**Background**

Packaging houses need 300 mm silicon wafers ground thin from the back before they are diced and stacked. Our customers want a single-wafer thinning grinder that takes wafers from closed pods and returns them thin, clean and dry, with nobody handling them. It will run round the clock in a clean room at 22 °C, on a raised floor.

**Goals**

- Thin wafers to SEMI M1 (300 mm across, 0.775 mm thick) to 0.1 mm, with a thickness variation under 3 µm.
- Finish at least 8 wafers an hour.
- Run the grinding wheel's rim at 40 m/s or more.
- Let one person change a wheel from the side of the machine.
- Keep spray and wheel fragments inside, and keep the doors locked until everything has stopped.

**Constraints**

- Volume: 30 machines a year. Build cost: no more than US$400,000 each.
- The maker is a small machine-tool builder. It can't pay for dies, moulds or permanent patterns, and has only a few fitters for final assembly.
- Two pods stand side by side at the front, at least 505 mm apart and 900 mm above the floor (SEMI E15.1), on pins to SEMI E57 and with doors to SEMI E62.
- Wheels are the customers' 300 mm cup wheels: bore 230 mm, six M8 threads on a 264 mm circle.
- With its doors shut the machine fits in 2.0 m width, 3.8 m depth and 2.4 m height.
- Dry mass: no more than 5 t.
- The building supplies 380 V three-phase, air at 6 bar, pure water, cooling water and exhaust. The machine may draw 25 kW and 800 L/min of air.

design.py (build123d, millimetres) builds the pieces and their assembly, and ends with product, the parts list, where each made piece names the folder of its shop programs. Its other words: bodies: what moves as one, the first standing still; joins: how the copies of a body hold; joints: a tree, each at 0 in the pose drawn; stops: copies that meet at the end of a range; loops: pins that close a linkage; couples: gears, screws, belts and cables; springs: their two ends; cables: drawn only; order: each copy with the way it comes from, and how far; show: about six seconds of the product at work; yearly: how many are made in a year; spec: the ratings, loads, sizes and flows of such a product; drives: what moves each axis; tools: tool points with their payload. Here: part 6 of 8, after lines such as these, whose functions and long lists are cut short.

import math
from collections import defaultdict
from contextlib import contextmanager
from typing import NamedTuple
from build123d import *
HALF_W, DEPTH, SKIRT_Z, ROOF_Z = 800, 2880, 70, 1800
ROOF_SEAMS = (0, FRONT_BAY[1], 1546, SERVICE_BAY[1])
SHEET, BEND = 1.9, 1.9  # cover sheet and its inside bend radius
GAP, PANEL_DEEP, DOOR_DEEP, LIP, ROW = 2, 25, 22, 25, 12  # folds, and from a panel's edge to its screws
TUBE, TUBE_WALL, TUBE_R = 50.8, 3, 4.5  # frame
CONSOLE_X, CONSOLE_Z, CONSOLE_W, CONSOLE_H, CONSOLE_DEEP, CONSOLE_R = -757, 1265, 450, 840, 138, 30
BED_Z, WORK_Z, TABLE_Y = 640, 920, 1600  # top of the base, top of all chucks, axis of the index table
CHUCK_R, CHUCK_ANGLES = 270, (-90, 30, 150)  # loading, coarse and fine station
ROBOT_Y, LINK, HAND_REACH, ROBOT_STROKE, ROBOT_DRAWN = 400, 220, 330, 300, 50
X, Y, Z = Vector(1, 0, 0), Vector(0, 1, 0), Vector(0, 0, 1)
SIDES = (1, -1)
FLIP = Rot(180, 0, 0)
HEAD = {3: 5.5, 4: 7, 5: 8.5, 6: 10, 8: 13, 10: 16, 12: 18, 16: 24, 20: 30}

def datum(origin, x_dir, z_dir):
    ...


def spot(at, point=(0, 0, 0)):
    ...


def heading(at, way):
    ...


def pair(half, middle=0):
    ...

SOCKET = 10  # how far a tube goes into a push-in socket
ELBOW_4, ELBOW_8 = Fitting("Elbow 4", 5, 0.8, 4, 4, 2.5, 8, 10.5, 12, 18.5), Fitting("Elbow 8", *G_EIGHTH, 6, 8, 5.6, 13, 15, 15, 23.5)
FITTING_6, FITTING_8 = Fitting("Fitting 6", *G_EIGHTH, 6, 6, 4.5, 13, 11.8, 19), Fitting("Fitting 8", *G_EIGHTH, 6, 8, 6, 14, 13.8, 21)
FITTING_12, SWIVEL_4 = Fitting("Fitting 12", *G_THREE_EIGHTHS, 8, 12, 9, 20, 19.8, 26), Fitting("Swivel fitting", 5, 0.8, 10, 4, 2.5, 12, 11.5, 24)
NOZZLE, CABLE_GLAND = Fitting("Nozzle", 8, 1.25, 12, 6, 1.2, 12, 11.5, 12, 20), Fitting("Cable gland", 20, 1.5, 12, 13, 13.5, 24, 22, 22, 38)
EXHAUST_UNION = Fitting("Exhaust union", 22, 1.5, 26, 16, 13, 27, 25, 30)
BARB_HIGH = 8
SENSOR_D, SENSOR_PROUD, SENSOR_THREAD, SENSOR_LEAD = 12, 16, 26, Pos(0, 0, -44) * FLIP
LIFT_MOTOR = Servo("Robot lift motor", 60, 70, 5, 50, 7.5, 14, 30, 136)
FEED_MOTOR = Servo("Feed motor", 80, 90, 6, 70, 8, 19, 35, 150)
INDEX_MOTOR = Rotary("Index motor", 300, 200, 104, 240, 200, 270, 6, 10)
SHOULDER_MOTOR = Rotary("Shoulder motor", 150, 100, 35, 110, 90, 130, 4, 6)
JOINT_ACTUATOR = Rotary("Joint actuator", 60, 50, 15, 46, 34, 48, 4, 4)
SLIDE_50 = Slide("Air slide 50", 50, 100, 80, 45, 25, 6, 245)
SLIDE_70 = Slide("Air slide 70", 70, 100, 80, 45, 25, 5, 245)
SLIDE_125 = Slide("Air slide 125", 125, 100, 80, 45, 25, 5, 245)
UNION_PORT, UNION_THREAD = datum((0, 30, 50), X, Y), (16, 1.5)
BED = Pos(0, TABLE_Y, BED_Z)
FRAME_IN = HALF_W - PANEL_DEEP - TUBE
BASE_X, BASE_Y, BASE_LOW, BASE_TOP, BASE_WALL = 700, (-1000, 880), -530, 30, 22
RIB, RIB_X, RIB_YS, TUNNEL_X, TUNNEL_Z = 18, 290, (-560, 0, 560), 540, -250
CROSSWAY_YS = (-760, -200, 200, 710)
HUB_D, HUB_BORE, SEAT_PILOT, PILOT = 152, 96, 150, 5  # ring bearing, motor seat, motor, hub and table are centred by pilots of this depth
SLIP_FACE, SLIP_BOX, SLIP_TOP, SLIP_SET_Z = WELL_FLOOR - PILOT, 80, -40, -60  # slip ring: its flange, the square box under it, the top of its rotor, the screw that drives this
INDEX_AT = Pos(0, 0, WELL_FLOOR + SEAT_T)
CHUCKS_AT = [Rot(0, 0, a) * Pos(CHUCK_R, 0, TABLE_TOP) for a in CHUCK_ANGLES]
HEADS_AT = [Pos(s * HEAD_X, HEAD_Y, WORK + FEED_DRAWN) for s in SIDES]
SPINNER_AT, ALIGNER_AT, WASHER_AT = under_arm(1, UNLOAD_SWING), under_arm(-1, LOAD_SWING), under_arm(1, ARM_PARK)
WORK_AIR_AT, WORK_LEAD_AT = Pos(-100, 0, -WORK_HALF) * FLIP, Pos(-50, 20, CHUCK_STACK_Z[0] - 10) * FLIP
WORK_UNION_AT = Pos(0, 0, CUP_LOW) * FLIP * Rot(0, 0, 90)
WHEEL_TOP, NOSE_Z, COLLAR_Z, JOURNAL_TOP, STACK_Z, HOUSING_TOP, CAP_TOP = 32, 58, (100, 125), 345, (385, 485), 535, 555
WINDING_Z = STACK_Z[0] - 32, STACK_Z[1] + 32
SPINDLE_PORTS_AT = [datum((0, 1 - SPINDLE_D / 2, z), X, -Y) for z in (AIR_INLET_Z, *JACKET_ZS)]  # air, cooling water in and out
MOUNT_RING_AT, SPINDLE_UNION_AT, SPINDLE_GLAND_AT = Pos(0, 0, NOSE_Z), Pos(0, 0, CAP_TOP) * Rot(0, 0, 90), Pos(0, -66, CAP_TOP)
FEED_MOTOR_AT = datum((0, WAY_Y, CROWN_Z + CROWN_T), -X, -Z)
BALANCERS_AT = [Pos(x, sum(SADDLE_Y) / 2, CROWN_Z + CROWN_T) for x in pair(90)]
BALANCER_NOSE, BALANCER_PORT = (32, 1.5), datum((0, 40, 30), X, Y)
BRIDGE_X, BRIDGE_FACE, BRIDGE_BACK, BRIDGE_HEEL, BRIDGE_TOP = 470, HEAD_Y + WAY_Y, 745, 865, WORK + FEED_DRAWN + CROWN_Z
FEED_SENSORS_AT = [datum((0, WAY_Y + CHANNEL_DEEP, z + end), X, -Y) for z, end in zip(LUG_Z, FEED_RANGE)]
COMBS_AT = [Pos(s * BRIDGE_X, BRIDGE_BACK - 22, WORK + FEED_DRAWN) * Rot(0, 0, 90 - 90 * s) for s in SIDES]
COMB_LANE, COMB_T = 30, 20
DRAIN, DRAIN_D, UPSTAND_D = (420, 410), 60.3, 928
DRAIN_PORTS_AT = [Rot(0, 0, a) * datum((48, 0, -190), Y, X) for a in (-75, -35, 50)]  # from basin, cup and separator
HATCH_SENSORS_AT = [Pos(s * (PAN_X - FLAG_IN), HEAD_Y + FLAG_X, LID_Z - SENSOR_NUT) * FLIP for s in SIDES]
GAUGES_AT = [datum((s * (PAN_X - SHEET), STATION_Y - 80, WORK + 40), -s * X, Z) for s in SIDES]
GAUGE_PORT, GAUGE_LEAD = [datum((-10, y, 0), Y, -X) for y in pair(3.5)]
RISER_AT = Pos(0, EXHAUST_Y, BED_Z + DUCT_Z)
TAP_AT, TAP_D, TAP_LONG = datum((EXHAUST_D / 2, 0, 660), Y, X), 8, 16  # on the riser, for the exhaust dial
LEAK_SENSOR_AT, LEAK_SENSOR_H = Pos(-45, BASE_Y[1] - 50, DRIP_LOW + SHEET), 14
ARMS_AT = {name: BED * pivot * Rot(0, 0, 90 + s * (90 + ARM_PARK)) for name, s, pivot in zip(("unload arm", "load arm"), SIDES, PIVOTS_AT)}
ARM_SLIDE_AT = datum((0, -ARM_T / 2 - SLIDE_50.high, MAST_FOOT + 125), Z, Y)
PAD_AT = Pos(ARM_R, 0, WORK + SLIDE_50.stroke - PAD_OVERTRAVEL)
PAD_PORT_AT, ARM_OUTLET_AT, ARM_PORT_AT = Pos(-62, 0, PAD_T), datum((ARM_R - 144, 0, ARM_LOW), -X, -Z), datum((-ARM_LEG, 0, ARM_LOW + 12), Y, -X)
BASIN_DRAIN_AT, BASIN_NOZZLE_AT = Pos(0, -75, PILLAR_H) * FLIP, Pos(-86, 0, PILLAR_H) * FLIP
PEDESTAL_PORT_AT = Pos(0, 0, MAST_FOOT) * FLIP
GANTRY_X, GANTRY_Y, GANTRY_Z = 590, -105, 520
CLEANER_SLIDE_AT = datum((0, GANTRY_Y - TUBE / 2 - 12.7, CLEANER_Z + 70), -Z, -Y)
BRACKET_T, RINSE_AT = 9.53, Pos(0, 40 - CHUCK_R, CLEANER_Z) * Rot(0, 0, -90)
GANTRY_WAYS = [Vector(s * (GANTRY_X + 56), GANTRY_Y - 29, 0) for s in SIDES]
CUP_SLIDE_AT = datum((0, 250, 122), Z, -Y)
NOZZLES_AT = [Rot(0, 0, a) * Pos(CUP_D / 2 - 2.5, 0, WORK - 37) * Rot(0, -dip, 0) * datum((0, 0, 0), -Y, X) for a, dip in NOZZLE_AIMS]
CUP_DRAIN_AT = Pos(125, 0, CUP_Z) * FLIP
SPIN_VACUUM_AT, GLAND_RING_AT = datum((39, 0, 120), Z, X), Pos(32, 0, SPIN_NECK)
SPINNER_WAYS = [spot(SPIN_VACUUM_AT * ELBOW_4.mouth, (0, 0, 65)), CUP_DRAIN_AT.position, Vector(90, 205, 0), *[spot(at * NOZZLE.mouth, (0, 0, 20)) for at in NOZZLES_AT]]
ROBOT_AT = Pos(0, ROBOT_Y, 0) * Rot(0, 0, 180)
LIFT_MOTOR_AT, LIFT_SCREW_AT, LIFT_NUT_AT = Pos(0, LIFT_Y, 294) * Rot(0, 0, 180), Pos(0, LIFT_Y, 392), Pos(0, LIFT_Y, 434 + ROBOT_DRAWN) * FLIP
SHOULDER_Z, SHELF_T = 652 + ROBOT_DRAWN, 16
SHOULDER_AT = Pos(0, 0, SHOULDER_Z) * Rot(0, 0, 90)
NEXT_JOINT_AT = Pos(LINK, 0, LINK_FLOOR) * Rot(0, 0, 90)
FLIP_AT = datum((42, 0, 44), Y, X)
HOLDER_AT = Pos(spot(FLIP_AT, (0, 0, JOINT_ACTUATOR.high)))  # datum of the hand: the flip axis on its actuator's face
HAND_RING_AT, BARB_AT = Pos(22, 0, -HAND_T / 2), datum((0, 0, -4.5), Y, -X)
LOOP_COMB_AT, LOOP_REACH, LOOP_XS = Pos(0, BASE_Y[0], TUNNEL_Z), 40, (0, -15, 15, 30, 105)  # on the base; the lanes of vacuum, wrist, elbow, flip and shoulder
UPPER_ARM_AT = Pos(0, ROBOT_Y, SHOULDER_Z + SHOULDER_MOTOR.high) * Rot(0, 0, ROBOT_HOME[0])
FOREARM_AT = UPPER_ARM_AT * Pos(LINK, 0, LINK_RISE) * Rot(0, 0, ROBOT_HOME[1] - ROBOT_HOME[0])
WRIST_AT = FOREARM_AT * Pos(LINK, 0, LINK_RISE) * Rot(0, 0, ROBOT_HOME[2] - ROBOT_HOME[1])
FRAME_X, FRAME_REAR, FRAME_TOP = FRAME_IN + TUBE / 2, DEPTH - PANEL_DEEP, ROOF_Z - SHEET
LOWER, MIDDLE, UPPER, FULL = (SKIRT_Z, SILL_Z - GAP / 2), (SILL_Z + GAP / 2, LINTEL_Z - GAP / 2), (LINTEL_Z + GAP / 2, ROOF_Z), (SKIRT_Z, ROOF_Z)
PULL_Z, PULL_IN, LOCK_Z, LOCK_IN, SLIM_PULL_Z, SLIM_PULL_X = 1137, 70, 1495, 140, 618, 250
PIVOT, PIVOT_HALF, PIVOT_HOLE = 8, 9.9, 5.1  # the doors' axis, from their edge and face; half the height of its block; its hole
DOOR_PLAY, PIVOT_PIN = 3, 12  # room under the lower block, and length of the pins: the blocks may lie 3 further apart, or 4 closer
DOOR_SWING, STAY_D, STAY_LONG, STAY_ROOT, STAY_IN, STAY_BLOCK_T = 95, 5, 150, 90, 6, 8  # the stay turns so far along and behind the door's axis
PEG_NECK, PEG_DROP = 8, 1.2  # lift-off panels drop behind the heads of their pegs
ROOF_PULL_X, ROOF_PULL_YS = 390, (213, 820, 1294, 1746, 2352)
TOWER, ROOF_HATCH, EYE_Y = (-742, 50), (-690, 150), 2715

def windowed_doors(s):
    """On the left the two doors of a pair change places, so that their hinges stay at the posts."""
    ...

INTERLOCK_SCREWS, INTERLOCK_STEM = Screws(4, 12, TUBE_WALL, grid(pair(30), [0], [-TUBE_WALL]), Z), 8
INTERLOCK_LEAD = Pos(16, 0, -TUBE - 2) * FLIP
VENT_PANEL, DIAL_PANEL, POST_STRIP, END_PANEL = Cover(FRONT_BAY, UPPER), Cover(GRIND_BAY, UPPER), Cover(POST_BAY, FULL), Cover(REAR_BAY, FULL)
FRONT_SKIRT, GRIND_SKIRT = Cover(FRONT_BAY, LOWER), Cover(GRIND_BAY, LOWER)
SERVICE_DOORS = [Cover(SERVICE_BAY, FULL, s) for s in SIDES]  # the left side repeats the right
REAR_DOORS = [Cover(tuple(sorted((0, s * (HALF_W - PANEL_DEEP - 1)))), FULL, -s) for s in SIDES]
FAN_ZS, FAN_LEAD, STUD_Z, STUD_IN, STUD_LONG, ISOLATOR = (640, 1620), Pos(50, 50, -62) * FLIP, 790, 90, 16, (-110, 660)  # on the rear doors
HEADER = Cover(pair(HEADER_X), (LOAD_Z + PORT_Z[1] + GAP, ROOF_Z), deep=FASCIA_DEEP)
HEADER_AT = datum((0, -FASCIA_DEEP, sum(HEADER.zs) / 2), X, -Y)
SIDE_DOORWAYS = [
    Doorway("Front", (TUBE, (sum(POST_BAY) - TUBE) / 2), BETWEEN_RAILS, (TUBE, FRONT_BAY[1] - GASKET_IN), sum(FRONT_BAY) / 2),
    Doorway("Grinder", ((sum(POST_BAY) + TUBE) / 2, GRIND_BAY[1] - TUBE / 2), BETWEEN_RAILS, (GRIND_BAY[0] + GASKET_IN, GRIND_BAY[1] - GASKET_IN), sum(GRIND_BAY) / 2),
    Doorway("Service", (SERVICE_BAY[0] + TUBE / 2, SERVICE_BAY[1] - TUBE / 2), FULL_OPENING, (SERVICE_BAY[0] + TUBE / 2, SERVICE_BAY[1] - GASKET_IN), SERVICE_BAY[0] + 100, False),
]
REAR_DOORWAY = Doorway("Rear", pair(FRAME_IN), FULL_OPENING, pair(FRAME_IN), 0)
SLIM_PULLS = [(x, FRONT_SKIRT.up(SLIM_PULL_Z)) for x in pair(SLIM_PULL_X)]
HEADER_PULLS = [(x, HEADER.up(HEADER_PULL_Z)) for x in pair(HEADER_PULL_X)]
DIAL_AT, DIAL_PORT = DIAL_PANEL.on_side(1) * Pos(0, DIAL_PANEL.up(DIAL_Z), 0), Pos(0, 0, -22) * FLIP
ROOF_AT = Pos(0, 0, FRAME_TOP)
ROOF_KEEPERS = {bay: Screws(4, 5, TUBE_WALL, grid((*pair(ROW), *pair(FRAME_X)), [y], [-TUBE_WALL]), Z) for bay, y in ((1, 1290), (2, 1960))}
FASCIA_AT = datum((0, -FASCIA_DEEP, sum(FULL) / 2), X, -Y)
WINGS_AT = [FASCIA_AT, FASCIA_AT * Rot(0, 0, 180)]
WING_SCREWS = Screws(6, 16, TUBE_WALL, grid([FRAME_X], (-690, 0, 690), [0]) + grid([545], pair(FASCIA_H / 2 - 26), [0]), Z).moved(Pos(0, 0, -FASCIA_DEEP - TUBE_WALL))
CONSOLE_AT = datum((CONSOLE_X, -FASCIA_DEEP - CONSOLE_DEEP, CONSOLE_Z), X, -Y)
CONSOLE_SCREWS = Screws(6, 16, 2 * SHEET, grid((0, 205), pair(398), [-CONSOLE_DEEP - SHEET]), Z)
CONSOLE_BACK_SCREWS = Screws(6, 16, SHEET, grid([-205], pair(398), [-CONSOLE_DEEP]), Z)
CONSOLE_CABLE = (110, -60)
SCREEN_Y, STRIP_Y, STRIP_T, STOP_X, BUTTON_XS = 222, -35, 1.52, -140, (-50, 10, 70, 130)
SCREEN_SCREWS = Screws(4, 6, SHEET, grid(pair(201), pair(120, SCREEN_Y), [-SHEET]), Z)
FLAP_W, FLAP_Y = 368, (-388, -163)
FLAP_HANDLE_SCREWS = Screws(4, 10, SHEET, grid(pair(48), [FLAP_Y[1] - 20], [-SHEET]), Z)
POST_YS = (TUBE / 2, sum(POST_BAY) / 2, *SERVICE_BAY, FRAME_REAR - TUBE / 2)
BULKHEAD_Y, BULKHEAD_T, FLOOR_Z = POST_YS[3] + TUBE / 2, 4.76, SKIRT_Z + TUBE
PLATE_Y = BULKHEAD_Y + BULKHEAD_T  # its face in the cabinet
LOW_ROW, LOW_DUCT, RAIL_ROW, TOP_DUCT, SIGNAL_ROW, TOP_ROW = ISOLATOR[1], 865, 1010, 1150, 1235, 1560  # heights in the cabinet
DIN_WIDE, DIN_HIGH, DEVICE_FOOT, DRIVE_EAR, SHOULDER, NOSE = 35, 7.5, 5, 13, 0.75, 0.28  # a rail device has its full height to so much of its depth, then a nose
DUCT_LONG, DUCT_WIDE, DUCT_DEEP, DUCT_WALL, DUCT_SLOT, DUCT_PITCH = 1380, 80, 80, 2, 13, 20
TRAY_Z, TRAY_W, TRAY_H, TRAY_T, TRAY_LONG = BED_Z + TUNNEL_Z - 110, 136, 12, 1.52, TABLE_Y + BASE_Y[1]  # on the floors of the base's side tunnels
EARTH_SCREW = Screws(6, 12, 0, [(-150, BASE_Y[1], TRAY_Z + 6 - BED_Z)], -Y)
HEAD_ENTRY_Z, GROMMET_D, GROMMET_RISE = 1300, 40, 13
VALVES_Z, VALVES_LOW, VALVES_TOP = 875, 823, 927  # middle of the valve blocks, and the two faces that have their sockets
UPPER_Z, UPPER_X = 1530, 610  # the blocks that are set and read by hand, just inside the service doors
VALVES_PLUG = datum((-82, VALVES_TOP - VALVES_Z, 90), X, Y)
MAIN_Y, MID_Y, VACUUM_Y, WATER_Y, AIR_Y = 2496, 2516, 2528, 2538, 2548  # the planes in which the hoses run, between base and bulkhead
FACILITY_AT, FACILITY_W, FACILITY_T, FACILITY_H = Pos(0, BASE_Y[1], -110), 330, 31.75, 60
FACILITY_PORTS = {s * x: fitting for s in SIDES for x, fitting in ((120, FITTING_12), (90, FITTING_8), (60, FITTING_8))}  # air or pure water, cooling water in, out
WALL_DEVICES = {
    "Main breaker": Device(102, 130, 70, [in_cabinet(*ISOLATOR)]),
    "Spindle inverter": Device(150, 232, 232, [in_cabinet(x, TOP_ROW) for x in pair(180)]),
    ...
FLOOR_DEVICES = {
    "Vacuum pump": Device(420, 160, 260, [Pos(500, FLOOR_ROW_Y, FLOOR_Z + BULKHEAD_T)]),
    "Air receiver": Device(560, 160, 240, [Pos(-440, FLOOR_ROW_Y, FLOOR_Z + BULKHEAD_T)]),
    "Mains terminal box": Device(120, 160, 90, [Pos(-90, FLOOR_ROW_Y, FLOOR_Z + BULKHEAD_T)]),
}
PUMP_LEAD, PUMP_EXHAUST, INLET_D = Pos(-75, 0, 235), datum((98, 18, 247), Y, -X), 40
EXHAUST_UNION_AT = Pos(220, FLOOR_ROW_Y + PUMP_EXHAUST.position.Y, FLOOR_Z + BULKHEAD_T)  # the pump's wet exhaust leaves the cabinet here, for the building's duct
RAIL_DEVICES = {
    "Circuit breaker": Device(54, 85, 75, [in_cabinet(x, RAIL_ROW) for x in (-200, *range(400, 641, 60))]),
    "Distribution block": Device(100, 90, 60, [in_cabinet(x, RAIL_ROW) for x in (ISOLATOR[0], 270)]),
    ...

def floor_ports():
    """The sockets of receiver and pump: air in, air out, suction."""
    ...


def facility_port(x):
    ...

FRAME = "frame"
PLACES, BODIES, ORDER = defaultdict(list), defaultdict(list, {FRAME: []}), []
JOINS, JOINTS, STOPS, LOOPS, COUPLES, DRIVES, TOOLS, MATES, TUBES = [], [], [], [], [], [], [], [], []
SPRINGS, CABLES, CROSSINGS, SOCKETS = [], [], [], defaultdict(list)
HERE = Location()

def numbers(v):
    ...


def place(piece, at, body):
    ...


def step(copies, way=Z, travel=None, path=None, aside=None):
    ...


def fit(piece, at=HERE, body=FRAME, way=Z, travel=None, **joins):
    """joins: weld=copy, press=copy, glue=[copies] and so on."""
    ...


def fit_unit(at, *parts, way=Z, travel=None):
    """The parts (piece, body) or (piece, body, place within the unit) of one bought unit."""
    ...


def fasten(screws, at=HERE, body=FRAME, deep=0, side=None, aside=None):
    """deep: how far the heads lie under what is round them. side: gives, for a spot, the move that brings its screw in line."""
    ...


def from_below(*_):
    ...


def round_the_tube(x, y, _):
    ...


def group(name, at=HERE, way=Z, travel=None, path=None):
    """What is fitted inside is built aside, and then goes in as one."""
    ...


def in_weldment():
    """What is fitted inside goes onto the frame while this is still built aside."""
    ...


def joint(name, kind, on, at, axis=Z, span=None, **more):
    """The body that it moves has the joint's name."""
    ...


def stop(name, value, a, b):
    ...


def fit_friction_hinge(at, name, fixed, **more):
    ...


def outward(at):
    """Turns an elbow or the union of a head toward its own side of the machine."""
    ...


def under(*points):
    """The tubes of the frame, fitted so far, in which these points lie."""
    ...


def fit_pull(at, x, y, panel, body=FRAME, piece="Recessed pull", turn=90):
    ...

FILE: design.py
def fit_console():
    at, flap = CONSOLE_AT, "keyboard flap"
    with group("console", at):
        face = fit("Console face", at)
        for x, y, _ in CONSOLE_SCREWS.spots + CONSOLE_BACK_SCREWS.spots:
            fit("Console post", at * Pos(x, y, -SHEET) * FLIP, weld=face)
        for turn in (0, 180):
            fit("Console rim", at * Rot(0, 0, turn), way=-Z, weld=face)
        leaf = fit("Keyboard flap", at, flap, -Z, weld=fit_friction_hinge(at * Pos(0, FLAP_Y[0], 0), flap, face))
        fit("Flap handle", at, flap)
        fasten(FLAP_HANDLE_SCREWS, at, flap)
        fit("Keyboard", at, flap, -Z, glue=leaf)  # foam tape
        fit("Flap trim", at, glue=face)
        JOINS.append([*fit_unit(at, ("Monitor", FRAME), ("Monitor screen", FRAME)), "glue"])
        fasten(SCREEN_SCREWS, at)
        fit("Button plate", at)
        for x, body, head in zip((STOP_X, *BUTTON_XS), ["Stop body"] + 4 * ["Button body"], ("Stop head", "Red button", "Green button", "Red button", "Yellow button")):
            fit_unit(at * Pos(x, STRIP_Y, STRIP_T), (body, FRAME), (head, FRAME))
            fit("Panel nut M22", at * Pos(x, STRIP_Y, -SHEET) * FLIP)
        fit("Console back", at, way=-Z)
        fasten(CONSOLE_BACK_SCREWS, at)
    fasten(CONSOLE_SCREWS, at)
    fit("Console grommet", at * Pos(*CONSOLE_CABLE, SHEET - CONSOLE_DEEP), way=-Z, travel=20)


def fit_hung_panel(piece, c, at, pull, pulls):
    with in_weldment():
        for peg in c.pegs():
            fit("Hanger peg", at * peg, weld=under(spot(at * peg, -5 * Z)))  # stud weld
    panel, = step([place(piece, at, FRAME)], path=[PEG_DROP * Z, heading(at, 100 * Z)])
    for x, y in pulls:
        fit_pull(at, x, y, panel, piece=pull)
    fasten(c.keeper(), at, deep=HALF_W / 2 if c is FRONT_SKIRT else TUBE, side=round_the_tube)
    return panel


def fit_fascia():
    for at, side in zip(WINGS_AT, ("right", "left")):
        with group(f"{side} wing", at):
            face = fit(f"Wing face {side}", at)
            for x, y, _ in WING_SCREWS.spots:
                fit("Wing post", at * Pos(x, y, -SHEET) * FLIP, weld=face)
            fit("Wing rim", at, way=-Z, weld=face)
            if side == "left":
                fit_console()
        fasten(WING_SCREWS, at, deep=TUBE, side=round_the_tube)
    header = fit_hung_panel("Fascia header", HEADER, HEADER_AT, "Recessed pull", HEADER_PULLS)
    fit("Name plate", FASCIA_AT, glue=header)


def earth_stud(c):
    return c.on_rear() * Pos(c.hinge * (c.w / 2 - STUD_IN), c.up(STUD_Z), -SHEET) * FLIP


def fit_pivots(c, at, name):
    low, top = c.pivots()
    with in_weldment():
        fit("Stay block", at * Pos(0, DOOR_PLAY - PIVOT_HALF + STAY_BLOCK_T / 2, 0) * low, weld=under(spot(at * low, (STAY_ROOT, 0, -PANEL_DEEP))))
        hinge = fit("Pivot block", at * top, weld=under(spot(at * top, (31, 0, -PANEL_DEEP))))
    root = at * datum(c.from_pivot(STAY_ROOT) + Y * (ROW - SHEET - PIVOT_HALF + DOOR_PLAY + STAY_BLOCK_T), -c.hinge * X, Y)
    stay, = step([place("Door stay", root, f"{name} stay")], path=[15 * Z, heading(at, 100 * Z)])
    joint(name, "hinge", FRAME, at * Pos(low.position), c.hinge * Y, (0, DOOR_SWING), holds_by="hand")  # shut, the magnet of its guard lock holds it
    joint(f"{name} stay", "hinge", FRAME, root * Pos(0, 0, -STAY_BLOCK_T / 2), lifts_off=True)
    LOOPS.append({"between": [name, f"{name} stay"], "type": "slot", "at": numbers(spot(at, c.from_pivot(STAY_ROOT + STAY_LONG) - SHEET / 2 * Y)), "axis": numbers(Z), "along": numbers(heading(at, X))})
    return hinge, stay


def fit_lock(key, name):
    turns = f"{name} lock"
    parts = fit_unit(key, ("Lock housing", name), ("Lock spindle", turns))
    fit("Panel nut M22", key * Pos(0, 0, -SHEET) * FLIP, name)
    fit("Lock cam", key, turns, -Z)
    joint(turns, "hinge", name, key * Pos(0, 0, -8), Z, (0, 90), holds_by=parts)
    for end in (0, 90):
        stop(turns, end, *parts[::-1])


def fit_door(piece, c, at, name):
    """Its pin goes up into the lower block, and it is tipped upright onto the upper one."""
    with group(name, path=[-7.5 * Z, heading(at, 300 * Z)]):
        leaf = fit(piece, at, name)
        fit("Pivot pin", at * datum(c.pivots()[0].position - Y * ROW, X, Y), name, -Z, weld=leaf)  # plug weld, ground flush
        fit_pull(at, c.from_latch(PULL_IN), c.up(PULL_Z), leaf, name)
        if c.zs == MIDDLE:
            fit(f"{piece.split()[0]} window", at * Pos(*c.window()[3][0], -SHEET), name, -Z, glue=leaf)
            if c.hinge > 0:
                fit_lock(at * Pos(c.from_latch(LOCK_IN), c.up(LOCK_Z), 0), name)
        if c in REAR_DOORS:
            fit_pull(at, 0, c.up(FAN_ZS[REAR_DOORS.index(c)]), leaf, name, "Filter fan", 0)
            fit("Earth stud", earth_stud(c), name, weld=leaf)
        if c == REAR_DOORS[1]:
            handle = datum((ISOLATOR[0], DEPTH, ISOLATOR[1]), -X, Y)
            fit("Isolator handle", handle, name)
            fit("Panel nut M22", handle * Pos(0, 0, -SHEET) * FLIP, name)
    ORDER[-1]["turn"] = {"at": numbers(spot(at, (0, SHEET - c.h / 2, -DOOR_DEEP))), "axis": numbers(heading(at, X)), "angle": round(math.degrees(DOOR_DEEP / c.h), 1)}
    return leaf


def fit_doorway(way, s, *doors):
    """doors: (piece, cover, name)."""
    frame, places = way.on(s), [c.on_side(s) if s else c.on_rear() for _, c, _ in doors]
    with in_weldment():
        switch = fit("Twin door interlock" if way.paired else "Door interlock", way.interlock(s))
        fasten(INTERLOCK_SCREWS, way.interlock(s), deep=TUBE, side=lambda *_: (s or 1) * from_below())
    pivots = [fit_pivots(c, at, name) for (_, c, name), at in zip(doors, places)]
    fit(f"{way.name} door gasket", frame, travel=60, glue=under(*[(frame.position.X, frame.position.Y, z) for z in way.zs]))
    for (piece, c, name), at, (hinge, stay) in zip(doors, places, pivots):
        leaf = fit_door(piece, c, at, name)
        pin, = step([place("Pivot pin", at * datum(c.pivots()[1].position + Y * (ROW - PIVOT_PIN), X, Y), FRAME)], path=[(PIVOT_PIN + 1) * Z, heading(at, 100 * Z)])
        JOINS.append([pin, hinge, "press"])
        stop(name, 0, leaf, switch)
        stop(name, DOOR_SWING, leaf, stay)


def fit_covers():
    sides = ("right", "left")
    fit_doorway(REAR_DOORWAY, 0, *[(f"Rear door {side}", c, f"{side} rear door") for side, c in zip(sides, REAR_DOORS)])
    for s, side, service in zip(SIDES, sides, SERVICE_DOORS):
        doors = [(f"{bay} lock door" if c.hinge > 0 else f"{bay} door", c, f"{side} door {k}") for k, (bay, c) in enumerate(zip(("Front", "Front", "Grinder", "Grinder"), windowed_doors(s)), 1)]
        for way, leaves in zip(SIDE_DOORWAYS, (doors[:2], doors[2:], [(f"Service door {side}", service, f"{side} service door")])):
            fit_doorway(way, s, *leaves)
        for piece, c in (("Vent panel", VENT_PANEL), ("Dial panel" if s > 0 else "Upper panel", DIAL_PANEL), ("Post strip", POST_STRIP), ("End panel", END_PANEL)):
            fit(piece, c.on_side(s))
            fasten(c.screws(), c.on_side(s), deep=TUBE, side=from_below)
        for piece, c in (("Front lower panel", FRONT_SKIRT), ("Grinder lower panel", GRIND_SKIRT)):
            fit_hung_panel(piece, c, c.on_side(s), "Slim pull", SLIM_PULLS)
    fit("Exhaust dial", DIAL_AT)
    fit("Panel nut M50", DIAL_AT * Pos(0, 0, -SHEET) * FLIP, travel=30)


def fit_roof():
    top, turned_over = Pos(0, 0, ROOF_Z), Pos(0, 0, ROOF_Z) * Rot(0, 180, 0)
    fit("Rear roof", ROOF_AT)
    step([place("Eye bolt", top * Pos(x, EYE_Y, 0), FRAME) for x in pair(FRAME_X)], Z, 30)  # for the empty frame; the machine is slung by its base
    for s, side in zip(SIDES, ("right", "left")):
        for bay, piece in enumerate((f"Front roof {side}", "Middle roof", "Grinder roof")):
            with group(f"{side} roof {bay + 1}"):
                panel = fit(piece, turned_over if bay and s < 0 else ROOF_AT, rests=[] if bay else [f"Top rail {side}-1", "Front roof beam-1"])  # the foot of the tower also holds the front left one
                for y in ROOF_PULL_YS:
                    if ROOF_SEAMS[bay] < y < ROOF_SEAMS[bay + 1]:
                        fit_pull(top, s * ROOF_PULL_X, y, panel, turn=0)
                if piece == "Front roof left":
                    fit("Blanking plate", ROOF_AT, way=-Z, glue=panel)
    for screws in ROOF_KEEPERS.values():
        fasten(screws, ROOF_AT, deep=TUBE, side=from_below)
    fit_unit(top * Pos(*TOWER, 0), ("Tower pole", FRAME), *[(f"{colour} tower lamp", FRAME, Pos(0, 0, 200 + 37 * k)) for k, colour in enumerate(("Green", "Amber", "Red"))])


# ---------------------------------------------------------------- hoses, in the machine's coordinates
AIR_HOSE, WATER_HOSE, COOLING_HOSE, VACUUM_HOSE, DRAIN_HOSE = "blue plastic", "white plastic", "green plastic", "yellow plastic", "grey plastic"
PLANES = {"Valve island": AIR_Y, "Water valve block": WATER_Y, "Vacuum valve block": VACUUM_Y}


class Run:
    """A hose. It starts in a socket, is laid from corner to corner in the coordinates of within, and bends with a radius of so many diameters."""
    end_inside = SOCKET - 1

    def __init__(self, finish, d, mouth, body=FRAME, bend=10, inside=SOCKET - 1, within=HERE):
        self.finish, self.d, self.bend, self.mouth, self.within = finish, d, bend, mouth, within
        self.corners = [(spot(mouth, (0, 0, -inside)), body, 0)]

    @property
    def last(self):
        return self.corners[-1][0]

    def to(self, x=None, y=None, z=None, on=None, bend=None):
        """The next corner. What isn't given stays as it was; on is the body that carries it."""
        point = Vector(*[old if new is None else new for old, new in zip(self.last, (x, y, z))])
        if (point - self.last).length > 0.01:
            self.corners.append((point, on or self.corners[-1][1], (bend or self.bend) * self.d))
        return self

    def via(self, at, *points, **more):
        for p in points:
            self.to(*spot(at, p), **more)
        return self

    def out(self, length, **more):
        return self.via(self.mouth, (0, 0, length), **more)

    def into(self, unit):
        """Ends in a socket of the unit on whose face the last corner lies."""
        point, *_ = self.corners.pop()
        mouth = Plane(point, z_dir=self.last - point).location
        SOCKETS[unit].append((self.within * mouth, self.d))
        self.onto(mouth)

    def onto(self, mouth, lead=0):
        if lead:
            self.via(mouth, (0, 0, lead))
        self.via(mouth, (0, 0, -self.end_inside))
        points = [spot(self.within, point) for point, *_ in self.corners]
        ways = [(b - a).normalized() for a, b in zip(points, points[1:])]
        through = []
        for point, (_, body, r), before, after in zip(points, self.corners, ways[:1] + ways, ways + ways[-1:]):
            reach = r * math.tan(math.radians(before.get_angle(after)) / 2)
            for p, way in ((point - before * reach, before), (point + after * reach, after)):
                if not through or math.dist(p, through[-1][1]) > 1:
                    through.append([body, [round(v, 2) for v in p], numbers(way)])
        CABLES.append({"d": self.d, "finish": self.finish, "through": through})
        CROSSINGS.extend((a, self.d) for a, b in zip(points, points[1:]) if a.Y < BULKHEAD_Y < b.Y)


def from_unit(finish, d, unit, point, way):
    mouth = Plane(point, z_dir=way).location
    SOCKETS[unit].append((mouth, d))
    return Run(finish, d, mouth)


def flank(unit, side):
    return WALL_DEVICES[unit].places[0].position.X + side * WALL_DEVICES[unit].w / 2


def bowl_bottom(unit):
    return WALL_DEVICES[unit].places[0].position.Z + 20 - WALL_DEVICES[unit].h / 2


def facility_mouth(x):
    return BED * FACILITY_AT * facility_port(x) * FACILITY_PORTS[x].mouth


def to_valve(line, unit, level, lane, x=None):
    """Down through the top of the base, along a tunnel at a level of its own, and up behind the base to its valve."""
    line.to(z=level, on=FRAME).to(x=lane, y=PLANES[unit]).to(x=x)
    if unit == "Water valve block":
        to_flank(line, unit, 364 - level)
    else:
        line.to(z=VALVES_LOW).into(unit)


def to_flank(line, unit, level):
    """To a level, from the middle of one of the upper blocks, and into its inner flank."""
    x, _, z = WALL_DEVICES[unit].places[0].position
    line.to(z=z + level).to(x=flank(unit, -math.copysign(1, x))).into(unit)


def lay_supplies():
    receiver_in, receiver_out, suction = floor_ports()
    air = flank("Air distributor", 1)
    Run(AIR_HOSE, 12, facility_mouth(-120)).to(z=1150).to(x=flank("Air service unit", 1)).into("Air service unit")
    from_unit(AIR_HOSE, 12, "Air service unit", (flank("Air service unit", -1), MAIN_Y, 1150), -X).to(x=flank("Air dryer", 1)).into("Air dryer")
    Run(AIR_HOSE, 12, receiver_in).to(y=MAIN_Y).to(z=bowl_bottom("Air dryer")).into("Air dryer")
    to_flank(Run(AIR_HOSE, 12, receiver_out).to(y=MAIN_Y).to(z=600).to(y=MID_Y, z=900), "Air distributor", 17)
    from_unit(AIR_HOSE, 8, "Air distributor", (air, WATER_Y, UPPER_Z - 40), X).to(x=-325).to(z=VALVES_Z).to(x=flank("Valve island", 1)).into("Valve island")
    to_flank(Run(WATER_HOSE, 12, facility_mouth(120)).to(z=1050).to(365, MID_Y), "Water valve block", 0)
    Run(VACUUM_HOSE, 12, suction).to(y=MAIN_Y).to(z=bowl_bottom("Water separator")).into("Water separator")
    Run(DRAIN_HOSE, EXHAUST_UNION.tube, FLOOR_DEVICES["Vacuum pump"].places[0] * PUMP_EXHAUST).to(x=EXHAUST_UNION_AT.position.X).onto(EXHAUST_UNION_AT * EXHAUST_UNION.mouth)
    from_unit(VACUUM_HOSE, 12, "Vacuum valve block", (430, MAIN_Y, VALVES_TOP), Z).to(z=1290).to(x=flank("Water separator", -1)).into("Water separator")
    # air and water that free the wafer and flush the chucks
    from_unit(AIR_HOSE, 6, "Air distributor", (air, AIR_Y, UPPER_Z + 28), X).to(x=440).to(z=VALVES_TOP).into("Vacuum valve block")
    from_unit(WATER_HOSE, 6, "Water valve block", (562, AIR_Y, UPPER_Z + VALVES_LOW - VALVES_Z), -Z).to(z=VALVES_TOP).into("Vacuum valve block")


def lay_head_lines():
    valve, top = WALL_DEVICES["Cooling valve"], UPPER_Z + VALVES_TOP - VALVES_Z
    for s, head, feed in zip(SIDES, HEADS_AT, ("coarse feed", "fine feed")):
        at, comb = BED * head, spot(BED * COMBS_AT[s < 0], (COMB_LANE, 0, 0))
        air, cold, warm = (at * port * outward(at) * ELBOW_8.mouth for port in SPINDLE_PORTS_AT)

        def through_comb(finish, mouth):
            return Run(finish, 8, mouth, feed).to(x=comb.X).to(y=comb.Y - COMB_T, on=FRAME)

        to_flank(through_comb(AIR_HOSE, air).to(y=VACUUM_Y).to(x=10 * s - 328), "Air distributor", 6 * s)
        water = through_comb(WATER_HOSE, at * Pos(0, 0, CAP_TOP) * outward(at) * UNION_PORT).to(y=WATER_Y)
        (water.to(z=1728).to(x=665).to(z=top) if s > 0 else water.to(x=flank("Water valve block", -1))).into("Water valve block")
        for mouth, x in ((cold, 90 * s), (warm, 60 * s)):
            through_comb(COOLING_HOSE, mouth).to(y=BULKHEAD_Y - valve.deep).into("Cooling valve")
            from_unit(COOLING_HOSE, 8, "Cooling valve", (comb.X - s * valve.w / 2, MAIN_Y, mouth.position.Z), -s * X).to(x=x).onto(facility_mouth(x))
    ports = sorted((BED * head * at * BALANCER_PORT for head in HEADS_AT for at in BALANCERS_AT), key=lambda at: at.position.X)
    for k, port in enumerate(ports):
        Run(AIR_HOSE, 6, port).to(y=2425).to(y=AIR_Y, z=1650 + 12 * k).to(x=-540 - 20 * k).to(z=top).into("Air distributor")


def lay_chuck_lines():
    """From each chuck through the hub to the slip ring's rotor, and from its stator through the base to the valves: nothing twists."""
    for k, chuck in enumerate(CHUCKS_AT):
        at = BED * chuck
        vacuum, air, rotor = at * WORK_UNION_AT * UNION_PORT, at * WORK_AIR_AT * FITTING_6.mouth, spot(at, (HUB_BORE / 2 - CHUCK_R, 0, 0))
        for line in (Run(VACUUM_HOSE, 8, vacuum, "index"), Run(AIR_HOSE, 6, air, "index").to(z=vacuum.position.Z + 12)):
            line.to(rotor.X, rotor.Y).into("Slip ring rotor")
        vacuum, air = (from_unit(finish, d, "Slip ring stator", (0, TABLE_Y + SLIP_BOX / 2, level - 10 * k), Y).to(y=MID_Y) for finish, d, level in ((VACUUM_HOSE, 8, 160), (AIR_HOSE, 6, 190)))
        vacuum.to(x=420 + 18 * k).to(z=VALVES_LOW).into("Vacuum valve block")
        to_flank(air.to(x=-280 - 18 * k), "Air distributor", 3 - 9 * k)


def lay_station_lines():
    air, water, vacuum = PLANES
    for gauge, route in zip(GAUGES_AT, ((360, 590, -420), (460, -552))):
        to_valve(Run(AIR_HOSE, 4, BED * gauge * GAUGE_PORT).out(45), air, *route)
    # transfer arms: through the hollow actuators
    for (name, at), routes in zip(ARMS_AT.items(), (((350, 560, -434), (340, 560, -448), (430, 540)), ((450, -538), (430, -524), (440, -510, 480)))):
        for port, (x, y), route in zip(SLIDE_50.ports(), ((-3, -6), (6, -2)), routes):
            line = Run(AIR_HOSE, 4, at * ARM_SLIDE_AT * port, name).out(42)
            to_valve(line.via(at, (-82, y, 172), (x, y, 138)), air, *route)
        to_valve(Run(VACUUM_HOSE, 4, at * ARM_PORT_AT * ELBOW_4.mouth, f"{name} lift").out(20).via(at, (-95, 6, 245), (-95, 6, 175), (0, 6, 140), on=name), vacuum, *routes[2])
        pad = at * PAD_AT * PAD_PORT_AT * ELBOW_4.mouth
        Run(VACUUM_HOSE, 4, at * ARM_OUTLET_AT * ELBOW_4.mouth, f"{name} lift").out(42).via(pad, (0, 0, 42), on=f"{name} pad").onto(pad)
    # chuck cleaner: along the gantry
    right, left = (spot(BED, p) for p in GANTRY_WAYS)
    for k, port in enumerate(SLIDE_125.ports()):
        line = Run(AIR_HOSE, 4, BED * CLEANER_SLIDE_AT * port).out(40 + 20 * k).to(-170 - 20 * k, left.Y, BED_Z + GANTRY_Z - 10 * k)
        to_valve(line.to(x=left.X - 4 + 8 * k), air, 470 + 10 * k, -580 + 14 * k)
    to_valve(Run(WATER_HOSE, 6, BED * RINSE_AT * NOZZLE.mouth, "cleaner lift").out(150).to(420, right.Y, BED_Z + GANTRY_Z, FRAME).to(x=right.X), water, 400, 600, 350)
    # brush basin, spinner and aligner
    at = BED * SPINNER_AT
    to_valve(Run(WATER_HOSE, 6, BED * WASHER_AT * BASIN_NOZZLE_AT * NOZZLE.mouth).out(100).to(z=370).to(x=495), water, 370, 495, 290)
    near, far, dry = (at * nozzle * NOZZLE.mouth for nozzle in NOZZLES_AT)
    to_valve(Run(WATER_HOSE, 6, near, "cup lift").out(20), water, 390, 590, 330)
    to_valve(Run(WATER_HOSE, 6, far, "cup lift").out(20).to(z=380, on=FRAME).to(x=530), water, 380, 530, 310)
    to_valve(Run(AIR_HOSE, 6, dry, "cup lift").out(20).to(z=310, on=FRAME).to(x=590), air, 310, 590, -490)
    for k, port in enumerate(SLIDE_70.ports()):
        x, y, _ = SPINNER_WAYS[2]
        to_valve(Run(AIR_HOSE, 4, at * CUP_SLIDE_AT * port).out(50).via(at, (x, y + 4 - 8 * k, 40)), air, 330 - 10 * k, 560, -462 - 14 * k)
    to_valve(Run(VACUUM_HOSE, 4, at * SPIN_VACUUM_AT * ELBOW_4.mouth).out(65), vacuum, 420, 556)
    to_valve(Run(VACUUM_HOSE, 4, BED * ALIGNER_AT * PEDESTAL_PORT_AT * SWIVEL_4.mouth), vacuum, 420, -490, 494)


def through_link(line, link, body, aside=0):
    """Down the hollow joint at a link's tip, in the slot under it, and up to the link's own axis. In the slot a polyurethane tube lies fast in a bend of five diameters."""
    ahead, bend = (2.5, 3) if aside else (5.3, 5)
    line.via(link, (LINK, aside, 52), (LINK + ahead, aside, 30), on=body).via(link, (LINK + ahead, aside, 4.1), bend=bend)
    return line.via(link, (LINK - 50, aside, 4.1), (70, aside, 42), (0, aside, 42))


def through_lift_loop(line, x):
    """A hanging loop that follows the lift, and up through the comb."""
    return line.to(z=SHOULDER_Z - 60, on="robot lift").to(x, ROBOT_Y, SHOULDER_Z - 200).to(z=200, on=FRAME, bend=10).to(y=TABLE_Y + BASE_Y[0] - LOOP_REACH, bend=10).to(z=450)


def lay_robot_line():
    line = Run(VACUUM_HOSE, 4, WRIST_AT * HOLDER_AT * BARB_AT * Pos(0, 0, BARB_HIGH), "flip", inside=5).via(WRIST_AT, (0, 0, spot(HOLDER_AT * BARB_AT).Z), on="wrist")
    through_link(through_link(line, FOREARM_AT, "elbow"), UPPER_ARM_AT, "shoulder")
    to_valve(through_lift_loop(line, LOOP_XS[0]).to(y=TABLE_Y + CROSSWAY_YS[0]).to(x=-450, z=410), "Vacuum valve block", 410, -450, 508)


def lay_dial_line():
    tap = RISER_AT * TAP_AT * Pos(0, 0, TAP_LONG)
    Run(DRAIN_HOSE, 4, DIAL_AT * DIAL_PORT).to(x=FRAME_IN - 3).to(y=tap.position.Y, z=tap.position.Z).onto(tap)


def lay_drains():
    basin, cup, separator = (BED * Pos(*DRAIN, 0) * at * FITTING_12.mouth for at in DRAIN_PORTS_AT)
    Run(DRAIN_HOSE, 12, BED * WASHER_AT * BASIN_DRAIN_AT * FITTING_12.mouth).to(z=485).to(x=517, z=475).onto(basin, 300)
    Run(DRAIN_HOSE, 12, BED * SPINNER_AT * CUP_DRAIN_AT * FITTING_12.mouth, "cup lift").to(z=470, on=FRAME).onto(cup, 170)
    pump = WALL_DEVICES["Drain pump"]
    (x, _, z), half = pump.places[0].position, pump.h / 2 - DRIVE_EAR
    from_unit(DRAIN_HOSE, 12, "Water separator", (x, MAIN_Y, bowl_bottom("Water separator")), -Z).to(z=z + half).into("Drain pump")
    from_unit(DRAIN_HOSE, 12, "Drain pump", (x, MAIN_Y, z - half), -Z).to(z=365).onto(separator, 230)


# ---------------------------------------------------------------- cables, in the machine's coordinates
PHASES, NEUTRAL = [(f"{colour} plastic", 6.5) for colour in ("brown", "black", "grey")], ("#5aa7e0 plastic", 6.5)  # single cores of 10 mm2
EARTH, DOOR_EARTH = ("#9fb928 plastic", 6.5), ("#9fb928 plastic", 4.5)  # 10 and 4 mm2
BRANCH, MAINS_LEAD = ("black plastic", 9), ("black plastic", 6)  # 4 x 2.5 and 3 x 0.75 mm2
SPINDLE_CABLE, INDEX_CABLE, SERVO_CABLE, SMALL_SERVO_CABLE, JOINT_CABLE = [("orange plastic", d) for d in (13, 11, 8, 6, 4)]  # screened, with the pairs for brake and encoder
MULTICORE, DC_CABLE, SAFETY_CABLE, BUS_CABLE = ("#8d9096 plastic", 7), ("#23408e plastic", 6), ("#d9b520 plastic", 5), ("#5fae3c plastic", 5)
SENSOR_CABLE, SLIDE_CABLE, THIN_CABLE = [("#2b2b2e plastic", d) for d in (4, 3, 2)]
DRIVE_TERMINALS, ROW_TERMINALS, OVER_TRAY = 90, 28, TRAY_Z + 19  # from the plate; the level at which cables cross the base and the trays
MOTOR_LANES, SIGNAL_LANES = [TUNNEL_X - 60 + 10 * k for k in range(13)], [60 - TUNNEL_X - 7.5 * k for k in range(17)]
WING_Y, ON_FLOOR, DUCT_END = -25, FLOOR_Z + 5.5, DUCT_LONG / 2 + 22


class Cable(Run):
    """It starts and ends on the face of a plug or terminal."""
    end_inside = 0

    def __init__(self, kind, mouth, body=FRAME, within=HERE):
        super().__init__(*kind, mouth, body, 3, 0, within)

def terminal(x, row, side, far):
    """On the top (side 1) or the underside of the device at x in that row of the cabinet, so far from the plate."""
    name, d = next((name, d) for name, d in (RAIL_DEVICES | WALL_DEVICES).items() for at in d.places if round(at.position.Z) == row and abs(at.position.X - x) < d.w / 2)
    half = d.h / 2 - DRIVE_EAR if name in WALL_DEVICES else d.h / 2 if far < SHOULDER * d.deep else NOSE * d.h
    return datum((x, PLATE_Y + max(far, DRIVE_TERMINALS if d.deep > 150 else 0), row + side * half), X, side * Z)


def out_of_duct(line, x, row):
    side = math.copysign(1, line.last.Z - row)
    mouth = terminal(x, row, side, line.last.Y - PLATE_Y)
    if mouth.position.Y > line.to(x=x).last.Y + 1:
        line.to(z=mouth.position.Z + 85 * side).via(mouth, (0, 0, 25))
    line.onto(mouth)


def link(kind, far, lane, start, end):
    """From terminal (x, row) to terminal, in a plane so far from the plate, by a lane at that height."""
    out_of_duct(Cable(kind, terminal(*start, math.copysign(1, lane - start[1]), far)).to(z=lane), *end)


def through_entry(line, x, row, far):
    """Through the bulkhead, and up to the underside of a device."""
    line.to(y=PLATE_Y + far).to(z=line.last.Z + 60).onto(terminal(x, row, -1, far), 40)


def lay_mains():
    box = FLOOR_DEVICES["Mains terminal box"]
    _, y, top = spot(box.places[0], (0, 0, box.deep))
    for k, core in enumerate((NEUTRAL, *PHASES)):
        x = ISOLATOR[0] + DUCT_PITCH * (k - 1.5)
        Cable(core, Pos(x, y, top)).to(z=470).onto(terminal(x, LOW_ROW, -1, 16), 35)
        link(core, 16, LOW_DUCT, (x, LOW_ROW), (x, RAIL_ROW))
        link(core, 16, TOP_DUCT + 9 - 8 * k, (x, RAIL_ROW), (120 - DUCT_PITCH * k if k else 300, RAIL_ROW))
        if k:  # through both contactors to the second distribution block
            link(core, 16, LOW_DUCT + 23 - 8 * k, (120 - DUCT_PITCH * k, RAIL_ROW), (120 + DUCT_PITCH * k, RAIL_ROW))
            link(core, 16, TOP_DUCT + 9 - 8 * k, (120 + DUCT_PITCH * k, RAIL_ROW), (300 - DUCT_PITCH * k, RAIL_ROW))
    Cable(EARTH, Pos(-140, y + 40, top)).to(z=470).onto(terminal(-230, LOW_ROW, -1, 16), 35)
    lug = spot(BED, EARTH_SCREW.spots[0]) + (HEAD[6] / 2, 3.5, 0)
    through_entry(Cable(EARTH, datum(lug, Y, X)).to(x=-75), -190, LOW_ROW, ROW_TERMINALS)


LINKS = [  # cable, from the plate, lane, from, to
    (MAINS_LEAD, 30, 1135, (-140, RAIL_ROW), (-200, RAIL_ROW)),  # first distribution block > F6
    (BRANCH, 30, 1135, (-80, RAIL_ROW), (0, RAIL_ROW)),  # > pump starter
    (BRANCH, 30, 885, (300, RAIL_ROW), (520, RAIL_ROW)),  # second distribution block > F1
    (BRANCH, 30, 874, (280, RAIL_ROW), (580, RAIL_ROW)),  # > F3
    (BRANCH, 30, 863, (260, RAIL_ROW), (640, RAIL_ROW)),  # > F2
    (BRANCH, 30, 1135, (300, RAIL_ROW), (400, RAIL_ROW)),  # > F5
    (BRANCH, 30, 1146, (280, RAIL_ROW), (460, RAIL_ROW)),  # > F4
    (BRANCH, 51, 1138, (520, RAIL_ROW), (-240, TOP_ROW)),  # F1 > fine inverter
    (BRANCH, 51, 1150, (580, RAIL_ROW), (0, TOP_ROW)),  # F3 > feed drive
    (BRANCH, 51, 1162, (640, RAIL_ROW), (240, TOP_ROW)),  # F2 > coarse inverter
    (BRANCH, 44, 878, (400, RAIL_ROW), (20, LOW_ROW)),  # F5 > index drive
    (BRANCH, 44, 866, (460, RAIL_ROW), (160, LOW_ROW)),  # F4 > chuck drive
    (BRANCH, 44, 854, (480, RAIL_ROW), (340, LOW_ROW)),  # F4 > small servo drives
    (MAINS_LEAD, 18, 885, (-220, RAIL_ROW), (-260, RAIL_ROW)),  # F6 > power supply
    (MAINS_LEAD, 18, 865, (-200, RAIL_ROW), (-260, LOW_ROW)),  # F6 > terminals of the fans
    (DC_CABLE, 18, 870, (-300, RAIL_ROW), (-300, LOW_ROW)),  # 24 V > lower terminals
    (DC_CABLE, 18, 1138, (-280, RAIL_ROW), (-160, SIGNAL_ROW)),  # > upper terminals
    (DC_CABLE, 44, 1135, (-300, RAIL_ROW), (-340, RAIL_ROW)),  # > safety relay
    (DC_CABLE, 44, 1145, (-280, RAIL_ROW), (-400, RAIL_ROW)),  # > controller and its modules
    (SAFETY_CABLE, 18, 870, (-360, RAIL_ROW), (-360, LOW_ROW)),  # safety relay < stop button and front doors
    (SAFETY_CABLE, 18, 1148, (-360, RAIL_ROW), (-180, SIGNAL_ROW)),  # < the other doors
    (SAFETY_CABLE, 66, 880, (-340, RAIL_ROW), (80, RAIL_ROW)),  # > coil of the first contactor
    (SAFETY_CABLE, 56, 880, (-340, RAIL_ROW), (160, RAIL_ROW)),  # > coil of the second
    (SAFETY_CABLE, 66, 862, (-360, RAIL_ROW), (40, LOW_ROW)),  # > safe torque off, lower drives
    (SAFETY_CABLE, 66, 1145, (-360, RAIL_ROW), (-180, TOP_ROW)),  # > safe torque off, upper drives
    (BUS_CABLE, 66, 852, (-400, RAIL_ROW), (0, LOW_ROW)),  # controller > lower drives
    (BUS_CABLE, 66, 1155, (-400, RAIL_ROW), (-200, TOP_ROW)),  # > upper drives
    (BUS_CABLE, 18, 870, (-440, RAIL_ROW), (-440, LOW_ROW)),  # > console
    (BUS_CABLE, 18, 870, (-480, RAIL_ROW), (-480, LOW_ROW)),  # > load ports
    (SENSOR_CABLE, 44, 885, (-520, RAIL_ROW), (0, RAIL_ROW)),  # modules > coil of the pump starter
    (MULTICORE, 18, 870, (-540, RAIL_ROW), (-540, LOW_ROW)),  # > lower terminals
    (MULTICORE, 18, 870, (-580, RAIL_ROW), (-580, LOW_ROW)),
    (MULTICORE, 18, 1158, (-580, RAIL_ROW), (-200, SIGNAL_ROW)),  # > upper terminals
    (MULTICORE, 18, 1168, (-620, RAIL_ROW), (-220, SIGNAL_ROW)),
]


def lay_cabinet_links():
    for cable in LINKS:
        link(*cable)
    for row, over in ((LOW_ROW, 110), (TOP_ROW, 130)):  # bus and safe torque off are looped from drive to drive, and so is the supply of the small ones
        xs = sorted(at.position.X for d in WALL_DEVICES.values() for at in d.places if d.deep > 150 and round(at.position.Z) == row)
        for a, b in zip(xs, xs[1:]):
            for kind, far in ((BUS_CABLE, 155), (SAFETY_CABLE, 140), (BRANCH, 120))[:3 if a > 300 else 2]:
                link(kind, far, row + over, (a + 20, row), (b - 20, row))
    pump = FLOOR_DEVICES["Vacuum pump"].places[0] * PUMP_LEAD
    Cable(BRANCH, terminal(0, RAIL_ROW, -1, 30)).to(z=852).to(x=260).to(z=520).to(y=pump.position.Y).onto(pump, 60)


def lay_door_cables():
    """At the hinge of each rear door, the fan's lead and the earth wire hang in a loop."""
    for s, c, z, name in zip(SIDES, REAR_DOORS, FAN_ZS, ("right rear door", "left rear door")):
        fan = Cable(MAINS_LEAD, c.on_rear() * Pos(0, c.up(z), 0) * FAN_LEAD, name).out(20).to(x=s * 520).to(s * 600, DEPTH - 12).to(x=s * DUCT_END)
        fan.to(z=z - 150, bend=10).to(y=DEPTH - 135, on=FRAME, bend=10)
        strap = Cable(DOOR_EARTH, datum(spot(earth_stud(c), (0, 0, 2.5)) - 7 * Z, X, -Z), name).out(160, bend=10).to(s * (DUCT_END - 10), DEPTH - 105, on=FRAME, bend=10)
        out_of_duct(strap.to(z=846).to(y=PLATE_Y + (7 if s > 0 else 29)), 10 * s - 210, LOW_ROW)
        if s > 0:
            out_of_duct(fan.to(z=880).to(y=PLATE_Y + 7), -320, LOW_ROW)
        else:
            fan.to(z=z - 50).to(y=PLATE_Y + 7).to(z=800).onto(terminal(-700, LOW_ROW, 1, 7), 40)
    Cable(SAFETY_CABLE, REAR_DOORWAY.interlock(0) * INTERLOCK_LEAD).out(20).to(-77, 2700).to(y=PLATE_Y + 7).onto(terminal(-77, SIGNAL_ROW, 1, 7))


def front_plug(unit, x, side=1):
    d = WALL_DEVICES[unit]
    return d.places[side < 0] * Pos(x, 0, d.deep)


def lay_head_cables():
    """With what else comes to the two upper entries: feed and hatch sensors, interlocks, valves and the drain pump."""
    for s, head, hatch, feed in zip(SIDES, HEADS_AT, HATCH_SENSORS_AT, ("coarse feed", "fine feed")):
        at, comb = BED * head, spot(BED * COMBS_AT[s < 0], (COMB_LANE, 0, 0))
        gland = at * SPINDLE_GLAND_AT * outward(at)
        Cable(SPINDLE_CABLE, gland * Pos(0, 0, WINDING_Z[1] - CAP_TOP), feed).onto(gland * Pos(0, 0, CABLE_GLAND.high))  # from the winding up into the elbow of its gland
        line = Cable(SPINDLE_CABLE, gland * CABLE_GLAND.mouth * Pos(0, 0, -SOCKET), feed).to(x=comb.X, bend=10).to(y=comb.Y - COMB_T, on=FRAME)
        through_entry(line.to(y=2420).to(x=s * 150).to(z=HEAD_ENTRY_Z), s * 150, TOP_ROW, DRIVE_TERMINALS)
        through_entry(Cable(SERVO_CABLE, at * FEED_MOTOR_AT * FEED_MOTOR.plug).to(y=2350).to(z=1500).to(x=s * 120).to(z=HEAD_ENTRY_Z), s * 30, TOP_ROW, DRIVE_TERMINALS)
        signals = [Cable(SENSOR_CABLE, at * sensor * SENSOR_LEAD).out(20).to(z=HEAD_ENTRY_Z + 30 * k).to(y=2360 + 10 * k) for k, sensor in enumerate(FEED_SENSORS_AT)]
        signals.append(Cable(SENSOR_CABLE, BED * hatch * SENSOR_LEAD).out(14).to(s * (BRIDGE_X + 3), 2130).to(y=2380))
        signals.append(Cable(SAFETY_CABLE, SIDE_DOORWAYS[1].interlock(s) * INTERLOCK_LEAD).out(16).to(y=POST_YS[2]).to(s * 560, 2390))
        signals.append(Cable(SAFETY_CABLE, SIDE_DOORWAYS[2].interlock(s) * INTERLOCK_LEAD).out(16).to(s * 566, 2400))
        blocks = ("Water valve block", "Vacuum valve block") if s > 0 else ("Air distributor", "Valve island")
        upper, lower = (Cable(MULTICORE, WALL_DEVICES[name].places[0] * VALVES_PLUG) for name in blocks)
        signals += [upper.out(25).to(x=s * 208), lower, Cable(SENSOR_CABLE, front_plug("Cooling valve", -22, s)).out(32).to(x=s * 164)]
        if s > 0:
            signals.append(Cable(DC_CABLE, front_plug("Drain pump", -15)).out(30).to(z=1010).to(x=133))
        for line, x in zip(signals, (172, 178, 184, 191, 199, 208, 218, 164, 133)):
            line.to(z=HEAD_ENTRY_Z).to(x=s * x).to(y=PLATE_Y + ROW_TERMINALS).onto(terminal(s * x, SIGNAL_ROW, 1, ROW_TERMINALS))
    switch, pump = front_plug("Water separator", -10) * Pos(0, 80, 0), front_plug("Drain pump", 15)
    Cable(SENSOR_CABLE, switch).out(16).to(z=pump.position.Z).onto(pump)


def lay_table_cables():
    """Those of the chucks go by the slip ring."""
    level = TRAY_Z + 6
    through_entry(Cable(INDEX_CABLE, BED * INDEX_AT * INDEX_MOTOR.plug).out(80).to(y=1950, z=level), 0, LOW_ROW, 130)
    through_entry(Cable(SENSOR_CABLE, BED * LEAK_SENSOR_AT * Pos(0, 0, LEAK_SENSOR_H)).to(z=125).to(y=MAIN_Y).to(z=level), -690, LOW_ROW, ROW_TERMINALS - 10)
    for chuck, x, end in zip(CHUCKS_AT, (16, 28, -28), (160, 200, 120)):
        at = BED * chuck
        _, aside, z = spot(WORK_LEAD_AT, 87 * Z)
        Cable(SERVO_CABLE, at * WORK_LEAD_AT, "index").out(87).onto(at * datum((math.sqrt((HUB_BORE / 2) ** 2 - aside ** 2) - CHUCK_R, aside, z), Y, X))
        through_entry(Cable(SERVO_CABLE, datum((x, TABLE_Y + SLIP_BOX / 2, 198), X, Y)).to(y=2220).to(y=2380, z=level), end, LOW_ROW, DRIVE_TERMINALS)


def into_tray(line, lane):
    """Across the cables that lie there already, and down into its own lane."""
    y = line.to(z=OVER_TRAY, on=FRAME).to(x=lane).last.Y + 4 * line.d
    return line.to(y=y).to(y=y + 45, z=TRAY_Z + TRAY_T + line.d / 2)


def down_the_wing(line, lane):
    return line.to(z=500).to(x=lane, z=340).to(z=TRAY_Z + TRAY_T + line.d / 2)


def robot_cables():
    """Those of wrist, elbow, flip, shoulder and lift, as far as the motor tray."""
    def from_joint(link, body):
        return Cable(JOINT_CABLE, link * NEXT_JOINT_AT * JOINT_ACTUATOR.plug, body).out(12).via(link, (120, 0, 47), (-5, 0, 47))

    flip = Cable(JOINT_CABLE, WRIST_AT * FLIP_AT * JOINT_ACTUATOR.plug, "wrist").out(13)
    flip.to(*tuple(spot(WRIST_AT, -5 * X))[:2]).via(WRIST_AT, (-5, 0, 20))
    through_link(flip, FOREARM_AT, "elbow", 4.5).via(FOREARM_AT, (0, 4.5, 26), (3.5, 3.5, 10))
    wrist = from_joint(FOREARM_AT, "elbow").via(FOREARM_AT, (-5, 0, 20))
    lines = [through_link(wrist, UPPER_ARM_AT, "shoulder", 4.5), from_joint(UPPER_ARM_AT, "shoulder"), through_link(flip, UPPER_ARM_AT, "shoulder", -4.5),
             Cable(SERVO_CABLE, ROBOT_AT * SHOULDER_AT * SHOULDER_MOTOR.plug, "robot lift").to(x=LOOP_XS[-1])]
    for line, x, y in zip(lines, LOOP_XS[1:], (778, 772, 766, 754)):
        through_lift_loop(line, x).to(y=680).to(z=OVER_TRAY).to(y=y)
    return lines + [Cable(SERVO_CABLE, ROBOT_AT * LIFT_MOTOR_AT * LIFT_MOTOR.plug).out(30).to(x=140).to(x=230, z=ON_FLOOR + 1).to(x=445)]
